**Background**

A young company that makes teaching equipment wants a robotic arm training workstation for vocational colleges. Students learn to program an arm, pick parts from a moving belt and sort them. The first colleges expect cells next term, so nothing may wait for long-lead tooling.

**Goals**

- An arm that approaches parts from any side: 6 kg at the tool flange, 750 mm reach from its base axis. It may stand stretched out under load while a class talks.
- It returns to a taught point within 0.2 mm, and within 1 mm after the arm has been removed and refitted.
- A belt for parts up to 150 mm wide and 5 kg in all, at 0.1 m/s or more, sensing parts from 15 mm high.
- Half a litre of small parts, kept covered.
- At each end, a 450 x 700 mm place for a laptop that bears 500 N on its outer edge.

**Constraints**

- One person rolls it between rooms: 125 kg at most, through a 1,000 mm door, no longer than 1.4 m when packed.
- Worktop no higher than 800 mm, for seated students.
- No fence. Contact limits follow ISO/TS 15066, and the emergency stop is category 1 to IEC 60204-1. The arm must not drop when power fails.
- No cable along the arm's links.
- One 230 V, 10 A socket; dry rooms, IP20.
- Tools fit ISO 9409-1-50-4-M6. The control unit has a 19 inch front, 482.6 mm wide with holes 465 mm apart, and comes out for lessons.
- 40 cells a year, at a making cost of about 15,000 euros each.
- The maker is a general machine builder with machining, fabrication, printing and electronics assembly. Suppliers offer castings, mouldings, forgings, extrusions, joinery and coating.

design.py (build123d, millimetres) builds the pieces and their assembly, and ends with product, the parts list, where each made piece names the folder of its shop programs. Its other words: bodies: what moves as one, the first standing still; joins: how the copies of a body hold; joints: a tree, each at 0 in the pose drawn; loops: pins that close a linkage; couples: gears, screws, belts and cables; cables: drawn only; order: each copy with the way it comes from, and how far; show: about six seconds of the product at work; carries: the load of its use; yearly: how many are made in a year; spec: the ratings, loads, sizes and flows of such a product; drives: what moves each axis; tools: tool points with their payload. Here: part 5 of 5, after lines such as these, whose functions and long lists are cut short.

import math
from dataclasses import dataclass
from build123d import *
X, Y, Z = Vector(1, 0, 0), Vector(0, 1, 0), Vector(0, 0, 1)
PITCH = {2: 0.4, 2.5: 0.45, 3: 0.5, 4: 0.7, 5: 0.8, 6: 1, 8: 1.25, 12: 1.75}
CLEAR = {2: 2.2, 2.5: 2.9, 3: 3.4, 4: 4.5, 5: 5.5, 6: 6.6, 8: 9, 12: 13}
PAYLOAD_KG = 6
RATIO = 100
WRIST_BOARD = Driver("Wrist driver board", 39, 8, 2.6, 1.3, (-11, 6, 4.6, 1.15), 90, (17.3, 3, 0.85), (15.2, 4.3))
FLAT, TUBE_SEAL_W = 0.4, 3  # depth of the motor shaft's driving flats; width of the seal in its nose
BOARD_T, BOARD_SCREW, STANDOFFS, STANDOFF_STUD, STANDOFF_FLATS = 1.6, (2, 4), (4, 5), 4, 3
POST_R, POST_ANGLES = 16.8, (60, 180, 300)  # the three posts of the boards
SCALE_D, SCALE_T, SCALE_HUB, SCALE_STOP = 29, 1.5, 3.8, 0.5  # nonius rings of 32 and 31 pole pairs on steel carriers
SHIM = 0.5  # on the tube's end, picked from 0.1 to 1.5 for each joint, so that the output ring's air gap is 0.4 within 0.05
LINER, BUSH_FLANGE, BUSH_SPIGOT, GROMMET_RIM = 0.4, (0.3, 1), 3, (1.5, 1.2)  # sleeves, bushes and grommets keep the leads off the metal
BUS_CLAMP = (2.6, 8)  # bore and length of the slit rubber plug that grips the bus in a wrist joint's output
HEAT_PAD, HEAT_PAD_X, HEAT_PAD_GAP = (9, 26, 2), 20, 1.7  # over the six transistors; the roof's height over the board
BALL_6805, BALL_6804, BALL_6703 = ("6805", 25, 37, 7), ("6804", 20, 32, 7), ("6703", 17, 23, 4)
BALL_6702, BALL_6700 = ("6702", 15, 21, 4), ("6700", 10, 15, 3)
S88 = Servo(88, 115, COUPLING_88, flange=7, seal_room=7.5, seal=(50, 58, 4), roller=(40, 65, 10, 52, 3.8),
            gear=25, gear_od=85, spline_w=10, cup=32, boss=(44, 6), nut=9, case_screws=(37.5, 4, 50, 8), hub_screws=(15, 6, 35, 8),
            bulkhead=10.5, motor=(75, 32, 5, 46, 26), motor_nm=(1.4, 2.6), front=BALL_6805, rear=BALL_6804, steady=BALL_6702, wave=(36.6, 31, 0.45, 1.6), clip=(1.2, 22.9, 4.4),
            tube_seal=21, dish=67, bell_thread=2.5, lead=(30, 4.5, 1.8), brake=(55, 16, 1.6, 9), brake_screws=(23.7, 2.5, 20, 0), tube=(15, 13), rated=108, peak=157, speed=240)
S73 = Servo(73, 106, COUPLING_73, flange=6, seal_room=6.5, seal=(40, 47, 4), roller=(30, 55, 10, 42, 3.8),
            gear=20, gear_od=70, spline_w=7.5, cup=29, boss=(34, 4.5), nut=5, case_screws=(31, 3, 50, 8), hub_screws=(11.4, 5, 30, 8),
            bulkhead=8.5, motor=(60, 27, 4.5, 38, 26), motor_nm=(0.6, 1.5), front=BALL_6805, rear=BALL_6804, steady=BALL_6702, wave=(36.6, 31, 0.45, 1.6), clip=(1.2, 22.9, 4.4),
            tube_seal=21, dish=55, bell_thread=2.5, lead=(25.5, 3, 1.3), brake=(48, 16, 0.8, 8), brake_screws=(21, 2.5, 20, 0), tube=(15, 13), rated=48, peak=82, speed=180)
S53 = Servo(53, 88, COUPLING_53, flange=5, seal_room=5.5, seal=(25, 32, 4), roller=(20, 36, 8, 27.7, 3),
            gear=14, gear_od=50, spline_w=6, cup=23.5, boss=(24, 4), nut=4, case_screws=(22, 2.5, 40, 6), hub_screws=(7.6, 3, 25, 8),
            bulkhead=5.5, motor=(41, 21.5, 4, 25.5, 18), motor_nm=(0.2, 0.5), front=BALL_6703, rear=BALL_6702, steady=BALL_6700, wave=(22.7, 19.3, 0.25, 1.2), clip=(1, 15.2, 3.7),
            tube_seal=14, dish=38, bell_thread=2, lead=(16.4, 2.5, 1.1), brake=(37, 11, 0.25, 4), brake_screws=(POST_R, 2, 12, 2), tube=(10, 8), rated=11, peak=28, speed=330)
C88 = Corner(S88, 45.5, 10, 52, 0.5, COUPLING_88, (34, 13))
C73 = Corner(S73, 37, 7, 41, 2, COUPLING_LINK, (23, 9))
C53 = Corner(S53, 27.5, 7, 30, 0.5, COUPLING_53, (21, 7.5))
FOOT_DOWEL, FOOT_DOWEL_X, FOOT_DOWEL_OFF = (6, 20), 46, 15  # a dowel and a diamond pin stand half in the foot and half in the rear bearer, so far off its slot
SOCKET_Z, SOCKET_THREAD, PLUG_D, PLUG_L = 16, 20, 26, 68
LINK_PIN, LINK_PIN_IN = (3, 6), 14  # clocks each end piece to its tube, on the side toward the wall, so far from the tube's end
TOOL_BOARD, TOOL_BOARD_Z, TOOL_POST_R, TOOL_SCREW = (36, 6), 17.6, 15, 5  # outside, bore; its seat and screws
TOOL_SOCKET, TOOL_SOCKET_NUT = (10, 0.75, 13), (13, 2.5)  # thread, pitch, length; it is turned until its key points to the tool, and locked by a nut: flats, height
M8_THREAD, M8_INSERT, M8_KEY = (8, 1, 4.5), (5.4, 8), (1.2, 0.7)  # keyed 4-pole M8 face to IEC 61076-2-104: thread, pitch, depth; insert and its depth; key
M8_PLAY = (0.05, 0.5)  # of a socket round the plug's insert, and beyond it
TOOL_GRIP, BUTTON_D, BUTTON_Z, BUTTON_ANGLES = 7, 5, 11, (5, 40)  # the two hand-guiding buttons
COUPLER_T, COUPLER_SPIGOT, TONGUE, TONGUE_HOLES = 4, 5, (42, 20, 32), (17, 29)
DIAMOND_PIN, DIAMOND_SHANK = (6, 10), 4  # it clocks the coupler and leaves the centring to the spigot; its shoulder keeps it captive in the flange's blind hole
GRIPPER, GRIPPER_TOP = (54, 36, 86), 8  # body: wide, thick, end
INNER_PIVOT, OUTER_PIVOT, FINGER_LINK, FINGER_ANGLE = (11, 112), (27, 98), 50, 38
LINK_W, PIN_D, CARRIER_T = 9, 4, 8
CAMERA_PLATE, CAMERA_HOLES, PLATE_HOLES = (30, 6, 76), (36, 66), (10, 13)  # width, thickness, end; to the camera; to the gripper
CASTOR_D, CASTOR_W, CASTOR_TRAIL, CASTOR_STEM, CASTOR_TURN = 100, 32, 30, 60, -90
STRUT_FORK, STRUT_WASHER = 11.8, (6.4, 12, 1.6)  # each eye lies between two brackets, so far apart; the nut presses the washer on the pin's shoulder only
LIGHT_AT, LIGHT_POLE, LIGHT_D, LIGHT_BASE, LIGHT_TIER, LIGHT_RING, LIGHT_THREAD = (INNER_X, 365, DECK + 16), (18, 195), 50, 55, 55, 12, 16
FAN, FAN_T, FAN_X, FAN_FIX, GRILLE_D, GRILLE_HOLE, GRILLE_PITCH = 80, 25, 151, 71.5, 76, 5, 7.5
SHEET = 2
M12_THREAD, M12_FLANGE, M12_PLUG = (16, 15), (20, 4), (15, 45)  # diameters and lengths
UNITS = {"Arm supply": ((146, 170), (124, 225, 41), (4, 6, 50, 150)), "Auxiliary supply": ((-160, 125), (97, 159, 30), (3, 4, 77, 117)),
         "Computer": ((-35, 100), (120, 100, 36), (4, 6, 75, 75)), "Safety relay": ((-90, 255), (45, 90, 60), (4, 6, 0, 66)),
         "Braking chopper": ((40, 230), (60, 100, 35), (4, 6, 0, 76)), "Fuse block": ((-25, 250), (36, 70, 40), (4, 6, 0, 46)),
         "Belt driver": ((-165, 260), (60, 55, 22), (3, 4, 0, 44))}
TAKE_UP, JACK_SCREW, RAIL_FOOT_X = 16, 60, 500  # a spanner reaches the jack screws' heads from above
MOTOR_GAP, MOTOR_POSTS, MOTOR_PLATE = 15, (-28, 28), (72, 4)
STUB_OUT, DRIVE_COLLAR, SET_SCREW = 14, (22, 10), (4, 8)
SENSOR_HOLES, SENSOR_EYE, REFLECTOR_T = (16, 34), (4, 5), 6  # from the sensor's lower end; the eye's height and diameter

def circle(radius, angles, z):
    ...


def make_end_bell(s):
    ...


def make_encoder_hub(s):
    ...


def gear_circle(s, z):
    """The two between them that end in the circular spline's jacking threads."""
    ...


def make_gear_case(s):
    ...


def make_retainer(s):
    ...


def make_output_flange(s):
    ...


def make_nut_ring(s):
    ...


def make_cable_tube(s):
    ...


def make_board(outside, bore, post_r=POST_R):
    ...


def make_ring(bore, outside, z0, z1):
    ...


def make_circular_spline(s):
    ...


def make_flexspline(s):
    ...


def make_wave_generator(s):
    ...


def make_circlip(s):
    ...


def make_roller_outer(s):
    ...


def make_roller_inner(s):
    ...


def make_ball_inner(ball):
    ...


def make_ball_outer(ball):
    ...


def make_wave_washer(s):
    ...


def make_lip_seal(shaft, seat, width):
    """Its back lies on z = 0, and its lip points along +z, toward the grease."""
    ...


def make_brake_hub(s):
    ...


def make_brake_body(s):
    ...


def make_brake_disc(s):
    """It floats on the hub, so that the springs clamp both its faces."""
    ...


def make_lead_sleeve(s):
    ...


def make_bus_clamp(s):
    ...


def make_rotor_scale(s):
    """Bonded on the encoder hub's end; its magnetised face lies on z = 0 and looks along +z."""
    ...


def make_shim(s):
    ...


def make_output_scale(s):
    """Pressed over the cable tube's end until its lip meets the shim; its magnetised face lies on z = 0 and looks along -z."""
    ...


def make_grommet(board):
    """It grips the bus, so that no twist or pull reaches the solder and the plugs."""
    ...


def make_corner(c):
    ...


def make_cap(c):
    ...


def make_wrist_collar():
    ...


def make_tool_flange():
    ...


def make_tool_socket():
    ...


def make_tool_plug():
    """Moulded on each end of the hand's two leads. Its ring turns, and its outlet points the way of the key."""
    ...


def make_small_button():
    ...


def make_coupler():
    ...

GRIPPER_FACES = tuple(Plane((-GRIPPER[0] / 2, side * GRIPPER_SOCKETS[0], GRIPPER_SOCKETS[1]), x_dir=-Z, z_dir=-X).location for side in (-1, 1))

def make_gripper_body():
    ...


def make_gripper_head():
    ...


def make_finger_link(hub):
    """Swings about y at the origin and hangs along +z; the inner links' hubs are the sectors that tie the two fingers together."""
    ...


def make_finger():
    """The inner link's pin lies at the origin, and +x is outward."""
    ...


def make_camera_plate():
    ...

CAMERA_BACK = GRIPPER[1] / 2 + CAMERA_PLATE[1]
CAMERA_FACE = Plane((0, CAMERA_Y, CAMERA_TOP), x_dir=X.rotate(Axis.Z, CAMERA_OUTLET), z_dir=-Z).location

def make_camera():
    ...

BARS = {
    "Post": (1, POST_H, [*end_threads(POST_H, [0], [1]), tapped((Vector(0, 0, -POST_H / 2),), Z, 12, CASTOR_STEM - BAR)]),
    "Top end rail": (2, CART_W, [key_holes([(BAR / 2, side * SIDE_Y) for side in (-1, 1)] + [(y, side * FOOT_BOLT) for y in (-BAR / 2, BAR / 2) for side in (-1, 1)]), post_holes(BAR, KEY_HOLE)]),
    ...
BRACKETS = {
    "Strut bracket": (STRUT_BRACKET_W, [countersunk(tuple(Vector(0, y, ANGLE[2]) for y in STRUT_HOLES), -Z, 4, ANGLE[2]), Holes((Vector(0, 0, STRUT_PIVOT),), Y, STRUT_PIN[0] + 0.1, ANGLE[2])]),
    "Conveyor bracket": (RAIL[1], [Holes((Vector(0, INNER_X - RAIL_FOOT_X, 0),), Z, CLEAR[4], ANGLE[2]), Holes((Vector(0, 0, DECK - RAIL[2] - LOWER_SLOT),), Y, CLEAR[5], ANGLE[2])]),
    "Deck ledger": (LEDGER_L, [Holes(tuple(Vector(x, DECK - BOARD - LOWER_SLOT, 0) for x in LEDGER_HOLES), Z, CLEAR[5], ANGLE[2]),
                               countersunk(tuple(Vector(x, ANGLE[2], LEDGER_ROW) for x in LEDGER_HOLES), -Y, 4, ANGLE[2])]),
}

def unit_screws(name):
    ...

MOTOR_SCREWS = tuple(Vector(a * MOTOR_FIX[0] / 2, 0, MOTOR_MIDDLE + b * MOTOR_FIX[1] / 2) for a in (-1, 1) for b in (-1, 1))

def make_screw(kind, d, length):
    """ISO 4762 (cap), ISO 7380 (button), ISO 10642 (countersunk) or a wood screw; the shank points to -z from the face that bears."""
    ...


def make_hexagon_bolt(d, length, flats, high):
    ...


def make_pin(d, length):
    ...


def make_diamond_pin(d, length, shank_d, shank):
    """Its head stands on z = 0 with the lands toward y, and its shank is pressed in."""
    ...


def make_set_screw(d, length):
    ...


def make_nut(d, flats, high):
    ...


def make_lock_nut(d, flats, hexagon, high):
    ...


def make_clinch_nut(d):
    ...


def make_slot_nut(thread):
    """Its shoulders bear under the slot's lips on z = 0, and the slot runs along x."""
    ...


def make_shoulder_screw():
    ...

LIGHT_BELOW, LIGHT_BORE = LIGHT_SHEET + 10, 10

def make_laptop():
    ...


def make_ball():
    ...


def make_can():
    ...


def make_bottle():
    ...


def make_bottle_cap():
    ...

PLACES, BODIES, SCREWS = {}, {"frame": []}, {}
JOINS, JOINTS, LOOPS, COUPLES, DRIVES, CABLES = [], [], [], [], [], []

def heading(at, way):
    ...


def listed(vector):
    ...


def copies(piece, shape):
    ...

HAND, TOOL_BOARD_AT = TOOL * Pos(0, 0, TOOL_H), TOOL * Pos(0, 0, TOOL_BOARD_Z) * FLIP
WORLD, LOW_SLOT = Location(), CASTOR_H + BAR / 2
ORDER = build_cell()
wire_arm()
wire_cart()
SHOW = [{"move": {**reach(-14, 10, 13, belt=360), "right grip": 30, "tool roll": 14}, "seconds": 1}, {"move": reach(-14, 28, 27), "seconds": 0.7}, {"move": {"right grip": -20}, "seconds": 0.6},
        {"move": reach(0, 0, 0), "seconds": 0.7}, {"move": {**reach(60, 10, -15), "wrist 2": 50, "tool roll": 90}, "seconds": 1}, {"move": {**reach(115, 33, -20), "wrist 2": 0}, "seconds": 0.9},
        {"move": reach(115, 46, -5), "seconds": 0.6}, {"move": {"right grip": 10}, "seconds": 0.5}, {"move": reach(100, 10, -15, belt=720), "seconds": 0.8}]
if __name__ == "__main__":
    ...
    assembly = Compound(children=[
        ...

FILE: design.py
        *copies("Bearing 6702 inner ring", make_ball_inner(BALL_6702)),  # Bearing 6702 inner ring
        *copies("Bearing 6702 outer ring", make_ball_outer(BALL_6702)),  # Bearing 6702 outer ring
        *copies("Wave washer 6703", make_wave_washer(S53)),  # Wave washer 6703
        *copies("Tube seal 10", make_lip_seal(S53.tube[0], S53.tube_seal, TUBE_SEAL_W)),  # Tube seal 10
        *copies("Circlip 16", make_circlip(S53)),  # Circlip 16
        *copies("End bell 53", make_end_bell(S53)),  # End bell 53
        *copies("Lead sleeve 53", make_lead_sleeve(S53)),  # Lead sleeve 53
        *copies("Brake hub 53", make_brake_hub(S53)),  # Brake hub 53
        *copies("Brake disc 53", make_brake_disc(S53)),  # Brake disc 53
        *copies("Brake 53", make_brake_body(S53)),  # Brake 53
        *copies("Rotor encoder ring 13", make_rotor_scale(S53)),  # Rotor encoder ring 13
        *copies("Encoder hub 13", make_encoder_hub(S53)),  # Encoder hub 13
        *copies("Bearing 6700 inner ring", make_ball_inner(BALL_6700)),  # Bearing 6700 inner ring
        *copies("Bearing 6700 outer ring", make_ball_outer(BALL_6700)),  # Bearing 6700 outer ring
        *copies("Shim 10", make_shim(S53)),  # Shim 10
        *copies("Wave generator 53", make_wave_generator(S53)),  # Wave generator 53
        *copies("Circular spline 53", make_circular_spline(S53)),  # Circular spline 53
        *copies("Cable tube 53", make_cable_tube(S53)),  # Cable tube 53
        *copies("Nut ring 53", make_nut_ring(S53)),  # Nut ring 53
        *copies("Flexspline 53", make_flexspline(S53)),  # Flexspline 53
        *copies("Gear case 53", make_gear_case(S53)),  # Gear case 53
        *copies("Output bearing 53 outer ring", make_roller_outer(S53)),  # Output bearing 53 outer ring
        *copies("Output bearing 53 inner ring", make_roller_inner(S53)),  # Output bearing 53 inner ring
        *copies("Retainer 53", make_retainer(S53)),  # Retainer 53
        *copies("Lip seal 53", make_lip_seal(*S53.seal)),  # Lip seal 53
        *copies("Output flange 53", make_output_flange(S53)),  # Output flange 53
        *copies("Bus clamp", make_bus_clamp(S53)),  # Bus clamp
        *copies("Output encoder ring 10", make_output_scale(S53)),  # Output encoder ring 10
        *copies("Grommet 8", make_grommet(WRIST_BOARD)),  # Grommet 8
        *copies("Wrist driver board", make_board(WRIST_BOARD.outside, WRIST_BOARD.bore)),  # Wrist driver board
        *copies("Wrist collar", make_wrist_collar()),  # Wrist collar
        *copies("Corner 53", make_corner(C53)),  # Corner 53
        *copies("Tool flange", make_tool_flange()),  # Tool flange
        *copies("Guide button", make_small_button()),  # Guide button
        *copies("Tool board", make_board(*TOOL_BOARD, TOOL_POST_R)),  # Tool board
        *copies("Tool socket", make_tool_socket()),  # Tool socket
        *copies("Socket nut M10", make_nut(TOOL_SOCKET[0], *TOOL_SOCKET_NUT)),  # Socket nut M10
        *copies("Tool plug", make_tool_plug()),  # Tool plug
        *copies("Cap 88", make_cap(C88)),  # Cap 88
        *copies("Cap 73", make_cap(C73)),  # Cap 73
        *copies("Cap 53", make_cap(C53)),  # Cap 53
        *copies("Coupler", make_coupler()),  # Coupler
        *copies("Gripper body", make_gripper_body()),  # Gripper body
        *copies("Gripper head", make_gripper_head()),  # Gripper head
        *copies("Inner link", make_finger_link(INNER_PIVOT[0] - 0.5)),  # Inner link
        *copies("Outer link", make_finger_link(LINK_W / 2)),  # Outer link
        *copies("Finger", make_finger()),  # Finger
        *copies("Camera", make_camera()),  # Camera
        *copies("Camera plate", make_camera_plate()),  # Camera plate
        *copies("Ball", make_ball()),  # Ball
        *copies("Can", make_can()),  # Can
        *copies("Practice nut", make_nut(20, 30, 18)),  # Practice nut
        *copies("Bottle", make_bottle()),  # Bottle
        *copies("Bottle cap", make_bottle_cap()),  # Bottle cap
        *copies("Laptop", make_laptop()),  # Laptop
        *copies("Button screw M3x4", make_screw("button", 3, 4)),  # Button screw M3x4
        *copies("Button screw M3x10", make_screw("button", 3, 10)),  # Button screw M3x10
        *copies("Button screw M4x10", make_screw("button", 4, 10)),  # Button screw M4x10
        *copies("Button screw M4x12", make_screw("button", 4, 12)),  # Button screw M4x12
        *copies("Button screw M4x25", make_screw("button", 4, 25)),  # Button screw M4x25
        *copies("Button screw M4x6", make_screw("button", 4, 6)),  # Button screw M4x6
        *copies("Button screw M4x8", make_screw("button", 4, 8)),  # Button screw M4x8
        *copies("Button screw M5x12", make_screw("button", 5, 12)),  # Button screw M5x12
        *copies("Button screw M6x10", make_screw("button", 6, 10)),  # Button screw M6x10
        *copies("Button screw M6x12", make_screw("button", 6, 12)),  # Button screw M6x12
        *copies("Button screw M8x20", make_screw("button", 8, 20)),  # Button screw M8x20
        *copies("Cap screw M2.5x12", make_screw("cap", 2.5, 12)),  # Cap screw M2.5x12
        *copies("Cap screw M2.5x20", make_screw("cap", 2.5, 20)),  # Cap screw M2.5x20
        *copies("Cap screw M2.5x30", make_screw("cap", 2.5, 30)),  # Cap screw M2.5x30
        *copies("Cap screw M2.5x40", make_screw("cap", 2.5, 40)),  # Cap screw M2.5x40
        *copies("Cap screw M2.5x8", make_screw("cap", 2.5, 8)),  # Cap screw M2.5x8
        *copies("Cap screw M2x12", make_screw("cap", 2, 12)),  # Cap screw M2x12
        *copies("Cap screw M2x4", make_screw("cap", 2, 4)),  # Cap screw M2x4
        *copies("Cap screw M2x5", make_screw("cap", 2, 5)),  # Cap screw M2x5
        *copies("Cap screw M3x10", make_screw("cap", 3, 10)),  # Cap screw M3x10
        *copies("Cap screw M3x14", make_screw("cap", 3, 14)),  # Cap screw M3x14
        *copies("Cap screw M3x25", make_screw("cap", 3, 25)),  # Cap screw M3x25
        *copies("Cap screw M3x40", make_screw("cap", 3, 40)),  # Cap screw M3x40
        *copies("Cap screw M3x50", make_screw("cap", 3, 50)),  # Cap screw M3x50
        *copies("Cap screw M4x10", make_screw("cap", 4, 10)),  # Cap screw M4x10
        *copies("Cap screw M4x12", make_screw("cap", 4, 12)),  # Cap screw M4x12
        *copies("Cap screw M4x16", make_screw("cap", 4, 16)),  # Cap screw M4x16
        *copies("Cap screw M4x40", make_screw("cap", 4, 40)),  # Cap screw M4x40
        *copies("Cap screw M4x50", make_screw("cap", 4, 50)),  # Cap screw M4x50
        *copies("Cap screw M5x30", make_screw("cap", 5, 30)),  # Cap screw M5x30
        *copies("Hexagon screw M5x60", make_hexagon_bolt(5, JACK_SCREW, 8, 3.5)),  # Hexagon screw M5x60
        *copies("Cap screw M6x25", make_screw("cap", 6, 25)),  # Cap screw M6x25
        *copies("Cap screw M6x35", make_screw("cap", 6, 35)),  # Cap screw M6x35
        *copies("Clinch nut M4", make_clinch_nut(4)),  # Clinch nut M4
        *copies("Clinch nut M6", make_clinch_nut(6)),  # Clinch nut M6
        *copies("Countersunk screw M2x8", make_screw("countersunk", 2, 8)),  # Countersunk screw M2x8
        *copies("Countersunk screw M2.5x8", make_screw("countersunk", 2.5, 8)),  # Countersunk screw M2.5x8
        *copies("Countersunk screw M3x12", make_screw("countersunk", 3, 12)),  # Countersunk screw M3x12
        *copies("Countersunk screw M4x10", make_screw("countersunk", 4, 10)),  # Countersunk screw M4x10
        *copies("Countersunk screw M4x12", make_screw("countersunk", 4, 12)),  # Countersunk screw M4x12
        *copies("Countersunk screw M5x12", make_screw("countersunk", 5, 12)),  # Countersunk screw M5x12
        *copies("Countersunk screw M5x16", make_screw("countersunk", 5, 16)),  # Countersunk screw M5x16
        *copies("Dowel 2.5x10", make_pin(2.5, 10)),  # Dowel 2.5x10
        *copies("Dowel 2.5x8", make_pin(2.5, 8)),  # Dowel 2.5x8
        *copies("Dowel 3x10", make_pin(3, 10)),  # Dowel 3x10
        *copies("Dowel 3x6", make_pin(*LINK_PIN)),  # Dowel 3x6
        *copies("Dowel 3x8", make_pin(3, 8)),  # Dowel 3x8
        *copies("Diamond pin 6x10", make_diamond_pin(*DIAMOND_PIN, DIAMOND_SHANK, COUPLER_T)),  # Diamond pin 6x10
        *copies("Diamond pin 6x20", make_diamond_pin(*FOOT_DOWEL, FOOT_DOWEL[0], FOOT_DOWEL[1] / 2)),  # Diamond pin 6x20
        *copies("Dowel 6x20", make_pin(*FOOT_DOWEL)),  # Dowel 6x20
        *copies("Lock nut M4", make_lock_nut(4, 7, 3.2, 5)),  # Lock nut M4
        *copies("Lock nut M6", make_lock_nut(6, 10, 5.2, 7)),  # Lock nut M6
        *copies("Nut M4", make_nut(4, 7, 3.2)),  # Nut M4
        *copies("Set screw", make_set_screw(*SET_SCREW)),  # Set screw
        *copies("Shoulder screw", make_shoulder_screw()),  # Shoulder screw
        *copies("Washer M6", make_ring(*STRUT_WASHER[:2], 0, STRUT_WASHER[2])),  # Washer M6
        *copies("Slot nut M4", make_slot_nut(4)),  # Slot nut M4
        *copies("Slot nut M5", make_slot_nut(5)),  # Slot nut M5
        *copies("Slot nut M6", make_slot_nut(6)),  # Slot nut M6
        *copies("Wood screw 4x20", make_screw("wood", 4, 20)),  # Wood screw 4x20
        *copies("Wood screw 4x30", make_screw("wood", 4, 30)),  # Wood screw 4x30
    ])

# ================================================================ the product
ALUMINIUM, STRONG, SHEET_ALUMINIUM, PROFILE = "aluminium 6061-T6", "aluminium 7075-T6", "aluminium 5052-H32", "aluminium 6063-T6"
STEEL_SHEET, STEEL_PLATE, STAINLESS, SHAFT_STEEL = "steel DC01", "structural steel S355", "stainless steel 304", "alloy steel 42CrMo4"
BLACK, BRIGHT, GREY, WHITE = "#111113 paint", "aluminium", "#6f7175 paint", "#d9dae0 paint"


def made(material, finish, *names):
    return {name: {"folder": name.lower().replace(" ", "_"), "material": material, "finish": finish} for name in names}


def bought(what, material, finish, grams, **more):
    return {"bought": what, "material": material, "finish": finish, "grams": grams, **more}


def threads(d, points, way, depth, male=False, pitch=0):
    return [{"male": male, "d": d, "pitch": pitch or PITCH[d], "from": listed(Vector(p)), "to": listed(Vector(p) + way * depth)} for p in points]


def servo_pieces(s, gear_grams, bearing_grams, motor_grams, brake_grams):
    n = s.d
    gear = f"strain wave reducer, cup set of size {s.gear} with hollow wave generator, {RATIO} to 1, {s.rated} N m average, {s.peak} N m peak"
    motor = f"frameless torque motor {s.motor[0]} x {s.motor[1]}, 48 V, {s.motor_nm[0]} N m continuous, {s.motor_nm[1]} N m peak, with temperature sensor"
    bearing = "crossed roller bearing {} x {} x {}, split outer ring".format(*s.roller)
    brake = "spring-applied brake {} x {} with floating disc and hub, {} N m, 48 V {} W".format(*s.brake)
    return {**made(ALUMINIUM, BLACK, f"Housing {n}", f"End bell {n}"), **made(STRONG, BLACK, f"Output flange {n}"), **made(STRONG, BRIGHT, f"Gear case {n}", f"Retainer {n}"),
            **made(SHAFT_STEEL, "steel", f"Motor shaft {n}", f"Nut ring {n}", f"Encoder hub {s.scale_bore}"), **made(STAINLESS, "stainless steel", f"Cable tube {n}"),
            **made(ALUMINIUM, BRIGHT, f"Corner {n}"), **made("PA12", BLACK, f"Cap {n}"),
            f"Stator {n}": bought(motor, "steel", "steel", motor_grams[0]), f"End winding {n}": bought(motor, "copper", "copper", motor_grams[1]),
            f"Rotor {n}": bought(motor, "steel", "nickel", motor_grams[2]),
            f"Circular spline {n}": bought(gear, "steel", "steel", gear_grams[0], threads=threads(s.case_screws[1], gear_circle(s, s.spline_z), Z, s.spline_w)),
            f"Flexspline {n}": bought(gear, "steel", "steel", gear_grams[1]), f"Wave generator {n}": bought(gear, "steel", "steel", gear_grams[2]),
            **{f"Output bearing {n} {ring} ring": bought(bearing, "bearing steel 100Cr6", "steel", grams) for ring, grams in zip(("outer", "inner"), bearing_grams)},
            f"Lip seal {n}": bought("shaft seal {} x {} x {}, NBR".format(*s.seal), "rubber NBR", "black rubber", 3),
            f"Wave washer {s.front[0]}": bought(f"wave washer for bearing {s.front[0]}, {s.wave[0]} x {s.wave[1]} x {s.wave[2]}", "spring steel", "blackened steel", round(s.wave[0] * s.wave[2] / 20, 1), flexible=True),
            f"Lead sleeve {n}": bought(f"insulating sleeve {s.lead[1]} x {LINER}, glass silk and silicone, cut to {s.bell}", "silicone", "white rubber", 0.1),
            f"Shim {s.tube[0]}": bought(f"shim ring {s.tube[1]} x {s.tube[0] - 0.1:g} x {SHIM}, from a set of 0.1 to 1.5", "stainless steel", "stainless steel", round(s.tube[0] / 90, 2)),
            f"Tube seal {s.tube[0]}": bought(f"shaft seal {s.tube[0]} x {s.tube_seal} x {TUBE_SEAL_W}, single lip, NBR", "rubber NBR", "black rubber", 0.6),
            f"Circlip {s.nose_d}": bought(f"shaft circlip DIN 471 {s.nose_d} x {s.clip[0]}, groove {s.clip[1]} x {s.clip[0] + 0.1:.1f}", "spring steel", "blackened steel", round(s.nose_d * s.clip[0] / 19, 1), flexible=True),
            f"Grommet {s.board.bore}": bought(f"slit rubber grommet for a {s.board.bore} mm hole, bore {s.board.grommet}, {BOARD_T} mm panel", "rubber NBR", "black rubber", s.board.bore / 20),
            # A pole of these rings is 1.28 wide, so its field has died away to a ten-thousandth at the other ring's sensor, 3.5 off. Each gives 19 bits.
            **{f"{side} encoder ring {bore}": bought(f"multipole nonius ring {SCALE_D} x {SCALE_T}, 32 and 31 pole pairs, axial, on a steel hub of bore {bore}", "steel", "dark grey paint", 6.5)
               for side, bore in (("Rotor", s.scale_bore), ("Output", s.tube[0]))},
            f"Brake {n}": bought(brake, "steel", "zinc steel", brake_grams[0], threads=threads(BOARD_SCREW[0], circle(POST_R, POST_ANGLES, s.post_z), -Z, 6)),
            f"Brake disc {n}": bought(brake, "steel", "dark grey paint", brake_grams[1]), f"Brake hub {n}": bought(brake, "steel", "steel", brake_grams[2])}

def unit(what, **parts):
    """The parts of something that is sold as one: material, finish, grams and threads."""
    return {name.replace("_", " "): bought(what, *part[:3], **({"threads": part[3]} if part[3:] else {})) for name, part in parts.items()}


def m8_threads(faces, male=False):
    d, pitch, deep = M8_THREAD
    return [thread for at in faces for thread in threads(d, [at.position], heading(at, -Z), deep if male else deep + M8_PLAY[1], male, pitch)]


def unit_threads(name):
    return threads(UNITS[name][2][0], [p + Z * SHEET for p in unit_screws(name)], Z, 6)


SENSOR_THREADS = threads(3, [(0, 0, z) for z in SENSOR_HOLES], Y, REFLECTOR_T)
PIECES = {
    **servo_pieces(S88, (210, 84, 126), (93, 67), (270, 40, 105), (120, 7, 4)),
    **servo_pieces(S73, (130, 56, 84), (71, 49), (160, 25, 60), (103, 6, 4)),
    **servo_pieces(S53, (45, 18, 27), (24, 16), (53, 9, 20), (50, 3, 2)),
    **made("FR4", "green plastic", "Encoder board", "Main driver board", "Wrist driver board", "Tool board"),
    **made(ALUMINIUM, BLACK, "Foot", "Upper arm tube", "Forearm tube", "Camera plate"),
    **made(ALUMINIUM, BRIGHT, "Shoulder cone", "Link plug", "Wrist collar", "Heat bridge", "Tool flange", "Coupler", "Drive roller", "Idler roller", "Funnel", "Saucer", "Tray rim", "Sensor clamp"),
    **made(PROFILE, BRIGHT, *BARS, *BRACKETS, "Front conveyor rail", "Rear conveyor rail"),
    **made(SHEET_ALUMINIUM, BLACK, "Front panel", "Rear panel"),
    **made(ALUMINIUM, GREY, "Port cover"),
    **made(ALUMINIUM, "#55565b paint", "Practice plate"),
    **made("plywood", WHITE, "Deck board"),
    **made("plywood", "#9a9ca2 paint", "Leaf"),
    **made("ABS", "black plastic", "Deck band", "Leaf side band", "Leaf end band"),
    **made(STEEL_SHEET, GREY, "Fascia", "Tray", "Box lid", "Runner"),
    **made(STAINLESS, "stainless steel", "Slider bed", "Dead plate", "Feeder plate", "Idler axle", "Drive collar"),
    **made(STEEL_PLATE, "zinc steel", "Sensor bracket", "Light bracket", "Motor plate"),
    **made(ALUMINIUM, BLACK, "Hopper", "Feeder column"),
    **made(ALUMINIUM, BRIGHT, "Hopper lid"),
    # Cap screws are of class 12.9. They, the set screw and all screws of hand and conveyor go in with thread locker.
    **{name: {"bought": what, "finish": "blackened steel" if name.startswith(("Cap", "Countersunk", "Button screw M6x10")) else "stainless steel"} for name, what in SCREWS.items()},
    **{f"Dowel {size}": {"bought": f"ISO2338 {size}"} for size in ("2.5x8", "2.5x10", "3x6", "3x8", "3x10", "6x20")},
    **{f"Diamond pin {d}x{length}": bought(f"diamond locating pin {d} x {length}, hardened and ground, shank {shank} m6, head f7", "steel", "steel", grams)
       for (d, length), shank, grams in ((DIAMOND_PIN, DIAMOND_SHANK, 1.3), (FOOT_DOWEL, FOOT_DOWEL[0], 3.7))},
    **{f"Bearing {number} {ring} ring": {"bought": f"BEARING {number}"} for number in ("6801", "6804", "6805") for ring in ("inner", "outer")},
    **{f"Bearing {ball[0]} {ring} ring": bought("ball bearing {}-2RS, {} x {} x {}".format(*ball), "bearing steel 100Cr6", "steel", grams)
       for ball in (BALL_6702, BALL_6703) for ring, grams in (("inner", 1.6), ("outer", 2.2))},
    **{f"Bearing 6700 {ring} ring": bought("ball bearing {}, open, greased, {} x {} x {}".format(*BALL_6700), "bearing steel 100Cr6", "steel", grams) for ring, grams in (("inner", 0.6), ("outer", 0.9))},
    "Tube bush 13": bought(f"flanged cable bush for a bore of {S88.tube[1]}, nylon", "PA6", "black plastic", 0.2),
    "Bus clamp": bought(f"slit rubber cable plug for a bore of {S53.tube[1]}, grips {BUS_CLAMP[0]} to 3", "rubber NBR", "black rubber", 0.5),
    "Heat pad": bought("thermal putty pad {} x {} x {}, 6 W/m K, insulating".format(*HEAT_PAD), "silicone", "#8d8f93 rubber", 1.4),
    **{f"Slot nut M{d}": bought(f"T-slot nut for profile, slot 8, M{d}, steel", "steel", "zinc steel", 13.8, threads=threads(d, [(0, 0, 1.2)], -Z, 7.6)) for d in (4, 5, 6)},
    "Nut M4": {"bought": "ISO4032 M4"}, "Light nut": {"bought": "ISO4035 M16x1.5"}, "Set screw": {"bought": "ISO4026 M4x8"}, "Washer M6": {"bought": "ISO7089 M6"},
    **{f"{kind} nut M{d}": {"bought": f"{standard} M{d}"} for kind, standard in (("Lock", "ISO10511"), ("Clinch", "CLINCH")) for d in (4, 6)},
    **{f"Standoff M2x{high}": bought(f"male-female hexagon standoff M2 x {high} + {STANDOFF_STUD}, {STANDOFF_FLATS} across flats, brass", "brass", "brass", 0.3,
                                     threads=threads(2, [(0, 0, 0)], -Z, STANDOFF_STUD, True) + threads(2, [(0, 0, high)], -Z, high - 0.8)) for high in STANDOFFS},
    "Motor spacer": bought(f"aluminium spacer 8 x {CLEAR[4]} x {MOTOR_GAP}", "aluminium", BRIGHT, 1.4),
    "Weld stud": bought("weld stud M4 x 35, steel", "steel", "copper", 3.4, threads=threads(4, [(0, 0, -1)], -Z, FAN_T + 9, True)),
    "Shoulder screw": bought("shoulder screw 8 x 20, M6, ISO 7379", "steel", "blackened steel", 15, threads=threads(6, [(0, 0, 0)], -Z, 11, True)),
    **{name: bought("sub-miniature push button M5 x 0.5, 24 V 50 mA", "brass", "dark grey plastic", 2, threads=threads(BUTTON_D, [(0, 0, 0)], -Z, 12, True, 0.5)) for name in ("Guide button", "Front button")},
    "Tool socket": bought("positionable panel socket M8 to IEC 61076-2-104, keyed, 4 poles, with leads, body M10 x 0.75, 50 V 4 A", "brass", "nickel", 5,
                          threads=threads(TOOL_SOCKET[0], [(0, 0, 0)], -Z, TOOL_SOCKET[2], True, TOOL_SOCKET[1]) + m8_threads([WORLD])),
    "Socket nut M10": bought("panel nut M10 x 0.75, brass", "brass", "nickel", 1.4, threads=threads(TOOL_SOCKET[0], [(0, 0, 0)], Z, TOOL_SOCKET_NUT[1], False, TOOL_SOCKET[1])),
    "Tool plug": bought("angled cable plug M8 to IEC 61076-2-104, keyed, 4 poles, on a flexible lead, 50 V 4 A", "PA6", "nickel", 4, threads=m8_threads([WORLD], True)),
    **unit("circular hybrid connector M20, push-pull, 48 V 20 A with CAN, socket and plug", Base_socket=("brass", "nickel", 35, threads(SOCKET_THREAD, [(0, 0, 0)], -Z, 14, True, 1.5)),
           Base_plug=("brass", "nickel", 70)),
    **unit("two-finger servo gripper, motor with self-locking lead screw, 100 mm, 40 N, 48 V 15 W, CAN, with keyed M8 sockets for its supply and its camera",
           Gripper_body=("aluminium", "#b9b7b2 paint", 400, threads(3, [(side * PLATE_HOLES[0], GRIPPER[1] / 2, PLATE_HOLES[1]) for side in (-1, 1)], -Y, 7.5) + m8_threads(GRIPPER_FACES)),
           Gripper_head=("aluminium", "#77797d paint", 90), Inner_link=("aluminium", "#46474b paint", 25), Outer_link=("aluminium", BRIGHT, 16), Finger=("aluminium", "#55565b paint", 22)),
    "Camera": bought("industrial smart camera with lens and keyed M8 socket, 48 V 3 W, results by CAN, pictures by WLAN", "aluminium", BLACK, 140,
                     threads=threads(4, [(0, CAMERA_BACK, z) for z in CAMERA_HOLES], Y, 8) + m8_threads([CAMERA_FACE])),
    **unit("swivel castor 100 x 32 with brake, bolt hole with a fitted M12 x 60 stem, 80 kg", Castor_head=("steel", "zinc steel", 82, threads(12, [(0, 0, 0)], Z, CASTOR_STEM, True)),
           Castor_fork=("steel", "zinc steel", 218), Castor_wheel=("PP", "#85878b plastic", 230)),
    **unit("backflap hinge 80 x 122 x 4, steel", Hinge_flap=("steel", "zinc steel", 125), Hinge_leaf=("steel", "zinc steel", 205)),
    **unit("lockable gas spring 10/28, stroke 180, eyes at both ends, 150 N, for any position, locks rigidly against 3 kN of push, Bowden release head",
           Gas_spring_tube=("steel", BLACK, 420), Gas_spring_rod=("steel", "chrome", 190)),
    "Release paddle": bought("guarded under-table Bowden release paddle with its wire, pulled upward, for a lockable gas spring", "PA6", "black plastic", 45),
    "Belt": bought("endless conveyor belt 190 x 1975 x 1.5, PVC", "rubber", "#5e6064 rubber", 620),
    **unit("worm gear motor 24 V 15 W, 60 rpm, 1 N m, case 58 x 40 x 33, flatted shaft 8 x 15", Gear_motor=("zinc alloy", "zinc steel", 390, threads(4, MOTOR_SCREWS, Y, 6)), Gear_motor_shaft=("steel", "steel", 14)),
    "Light barrier": bought("retro-reflective light barrier 24 V 0.5 W", "PBT", "#8d8f93 plastic", 25, threads=SENSOR_THREADS),
    "Reflector": bought("reflector 20 x 44 for light barriers", "acrylic", "#8d8f93 plastic", 5, threads=SENSOR_THREADS),
    **unit("emergency stop station, 22 mm mushroom, two normally closed contacts 24 V 6 A", Stop_base=("PC", "black plastic", 55), Stop_lid=("PC", "#e6c012 plastic", 90),
           Stop_button=("PC", "#e0282e plastic", 20)),
    **unit("stack light 50 mm, three tiers, 24 V 3 W, on a pole", Light_pole=("aluminium", BRIGHT, 110, threads(LIGHT_THREAD, [(0, 0, 0)], -Z, LIGHT_BELOW, True, 1.5)),
           Light_body=("PC", "#8d8f93 plastic", 170), Green_lens=("PC", "#0b8a2a plastic", 25), Yellow_lens=("PC", "#c9b010 plastic", 25), Red_lens=("PC", "#f0102a plastic", 25)),
    "Fan": bought("fan 80 x 25, 24 V 2 W", "PBT", "black plastic", 80),
    "Mains inlet": bought("IEC C14 inlet with switch, fuse and filter, 250 V 10 A, snap-in", "PA6", "black plastic", 45),
    "Earth lock washer": bought("toothed contact washer 4.1 x 14.2 x 1.2, NF E 25-511", "spring steel", "zinc steel", 1.3),
    "Earth lug": bought("crimped ring terminal M4 for the earth wire", "copper", "tin", 0.9),
    "Network socket": bought("RJ45 panel socket, snap-in", "PA6", "black plastic", 8),
    "M12 socket": bought("panel socket M12 A to IEC 61076-2-101, 5 poles, body M16 x 1.5 x 15, 60 V 4 A", "brass", "nickel", 21,
                         threads=threads(M12_THREAD[0], [(0, 0, 0)], -Z, M12_THREAD[1], True, 1.5) + threads(12, [(0, 0, M12_FLANGE[1])], -Z, 9, False, 1)),
    "M12 plug": bought("cable plug M12 A, 5 pins, straight, 60 V, 4 A", "PA6", "black plastic", 15, threads=threads(12, [(0, 0, M12_FLANGE[1])], -Z, 8, True, 1)),
    **{f"Socket nut M{d}": bought(f"panel nut M{d} x 1.5, brass", "brass", "nickel", grams, threads=threads(d, [(0, 0, 0)], Z, high, False, 1.5)) for d, high, grams in ((16, 3, 2.8), (20, 4, 6))},
    **{name: bought(what, "aluminium", finish, grams, threads=unit_threads(name)) for name, what, finish, grams in (
        ("Arm supply", "enclosed power supply 230 V to 48 V 12.5 A 600 W", BRIGHT, 980), ("Auxiliary supply", "enclosed power supply 230 V to 24 V 6.5 A 150 W", BRIGHT, 480),
        ("Computer", "embedded computer with CAN, Ethernet and 24 V inputs and outputs, 24 V 15 W", BLACK, 450),
        ("Safety relay", "two-channel safety relay for stop category 1, monitored reset, one instant contact, three contactor outputs 48 V 25 A delayed 0.5 s, 24 V 3 W", "#e6c012 plastic", 320),
        ("Braking chopper", "braking chopper 52 V with 100 W resistor", BRIGHT, 280),
        ("Fuse block", "electronic fuse block, 48 V 10 A and 1 A, 24 V 3 A, trips in 10 ms", "black plastic", 90),
        ("Belt driver", "speed controller for a DC motor, 24 V 5 A, with start and speed inputs", BRIGHT, 70))},
    "Laptop": bought("laptop", "aluminium", BRIGHT, 920, prop=True), "Ball": bought("practice ball 92", "PP", "black plastic", 90, prop=True),
    "Can": bought("drinks can", "aluminium", BLACK, 17, prop=True), "Practice nut": {"bought": "ISO4032 M20", "finish": "blackened steel", "prop": True},
    "Bottle": bought("water bottle with cap", "PET", "clear", 28, prop=True), "Bottle cap": bought("water bottle with cap", "PP", "#8fc0e0 plastic", 2, prop=True),
}

product = {
    "name": "Robot training cell",
    "yearly": 40,
    "pieces": PIECES,
    "bodies": BODIES,
    "joins": JOINS,
    "joints": JOINTS,
    "loops": LOOPS,
    "couples": COUPLES,
    "drives": DRIVES,
    # The payload is rated at the flange. Joint 5's 11 N m hold it out to 55 mm; in the fingers, with the tool level, they hold 3 kg.
    "tools": [{"on": "Tool flange-1", "at": listed(HAND.position), "payload_kg": PAYLOAD_KG}],
    # 230 V 10 A: mains inlet with switch and fuse -> both supplies; its earth goes to a stud of its own in the tray, and two more studs bond lid and frame.
    #   The mains cord and the laptop's lead to the network socket are loose, and left out
    # 48 V 12.5 A: arm supply -> 10 A electronic fuse -> safety relay's contactors -> braking chopper, and arm socket -> 7 mm arm cable -> base socket -> bus.
    #   The bus is soldered to each driver board and plugs into the one before: two PTFE wires of 1.5 mm2 on XT30 plugs (15 A), and CAN and RELEASE twisted into a third strand.
    #   The controller keeps the whole arm under 9 A. Joint 4's board feeds the wrist through a 5 A fuse: 0.5 mm2 on Pico-Lock plugs (6.5 A), 4.1 A at most.
    #   Phase currents at the joints' rated and peak torques, through a gear of 80 per cent: 16 and 23 A on joints 1 and 2 (0.085 N m/A), 5 and 9 A on 3 and 4 (0.12 N m/A),
    #   2.3 and 5.6 A on 5 and 6 (0.063 N m/A); at top speed each motor gives 36 to 38 V of back EMF. Each driver reads its thermistor beside the blue wires, and its encoder board on a header (5 V).
    #   The tool board reads the two guide buttons, ends CAN in 120 ohms as the computer does, and feeds the tool socket through a 1 A fuse -> 4 mm lead (48 V, GND, CANH, CANL) -> gripper
    #   -> second lead -> camera. The camera finds the parts itself and reports their places on CAN; its pictures go to the laptop by WLAN.
    # RELEASE, 48 V 0.8 A: arm supply -> 1 A electronic fuse -> its own contacts of the safety relay -> all six brakes (red leads) and the gate supplies of all six bridges.
    #   The brakes lift one after another and are then held at half voltage. They hold 160 and 80 N m at shoulder and elbow, 1.7 times what arm, hand and payload ask.
    # Stop, category 1 to IEC 60204-1: the relay's instant contact tells the computer, and every joint brakes at its peak current into the chopper.
    #   The shoulder stops 6 kg going down at 2 m/s in 0.12 s and 8 degrees, with 220 N m on a gear that bears 284 for a moment.
    #   After 0.5 s its delayed outputs cut RELEASE, arm and belt. No motor can feed RELEASE back, so the brakes then close and the bridges are blocked whatever the controllers do.
    #   Each controller keeps its joint's turn in flash as the bus falls. No joint moves without power, and one whose two encoders have changed must be referenced by hand.
    # 24 V 6.5 A: auxiliary supply -> computer, both fans, and 3 A fuse -> safety relay -> belt driver -> conveyor motor (1.5 A at most), which the computer starts and stops.
    #   Light barriers and stack light go to the computer's inputs and outputs, and the stop button's two contacts to the safety relay, each on an M12 socket.
    #   The upper front button starts the computer. After a stop nothing moves until the mushroom is turned and the lower one resets the relay.
    "cables": CABLES,
    "order": ORDER,
    "show": SHOW,
    "carries": [{"on": ["Leaf-2"], "newtons": 500}, {"on": ["Practice plate-1"], "newtons": 150}],
    "spec": {"grams": 110000, "volts": 230, "watts": 750, "ip": 20,  # the mass is an estimate: a 12.6 kg arm on a bench of this size
             "mates": [["Tool flange-1", "PCD 50"], ["Fascia-1", "rack 19"]]},
}
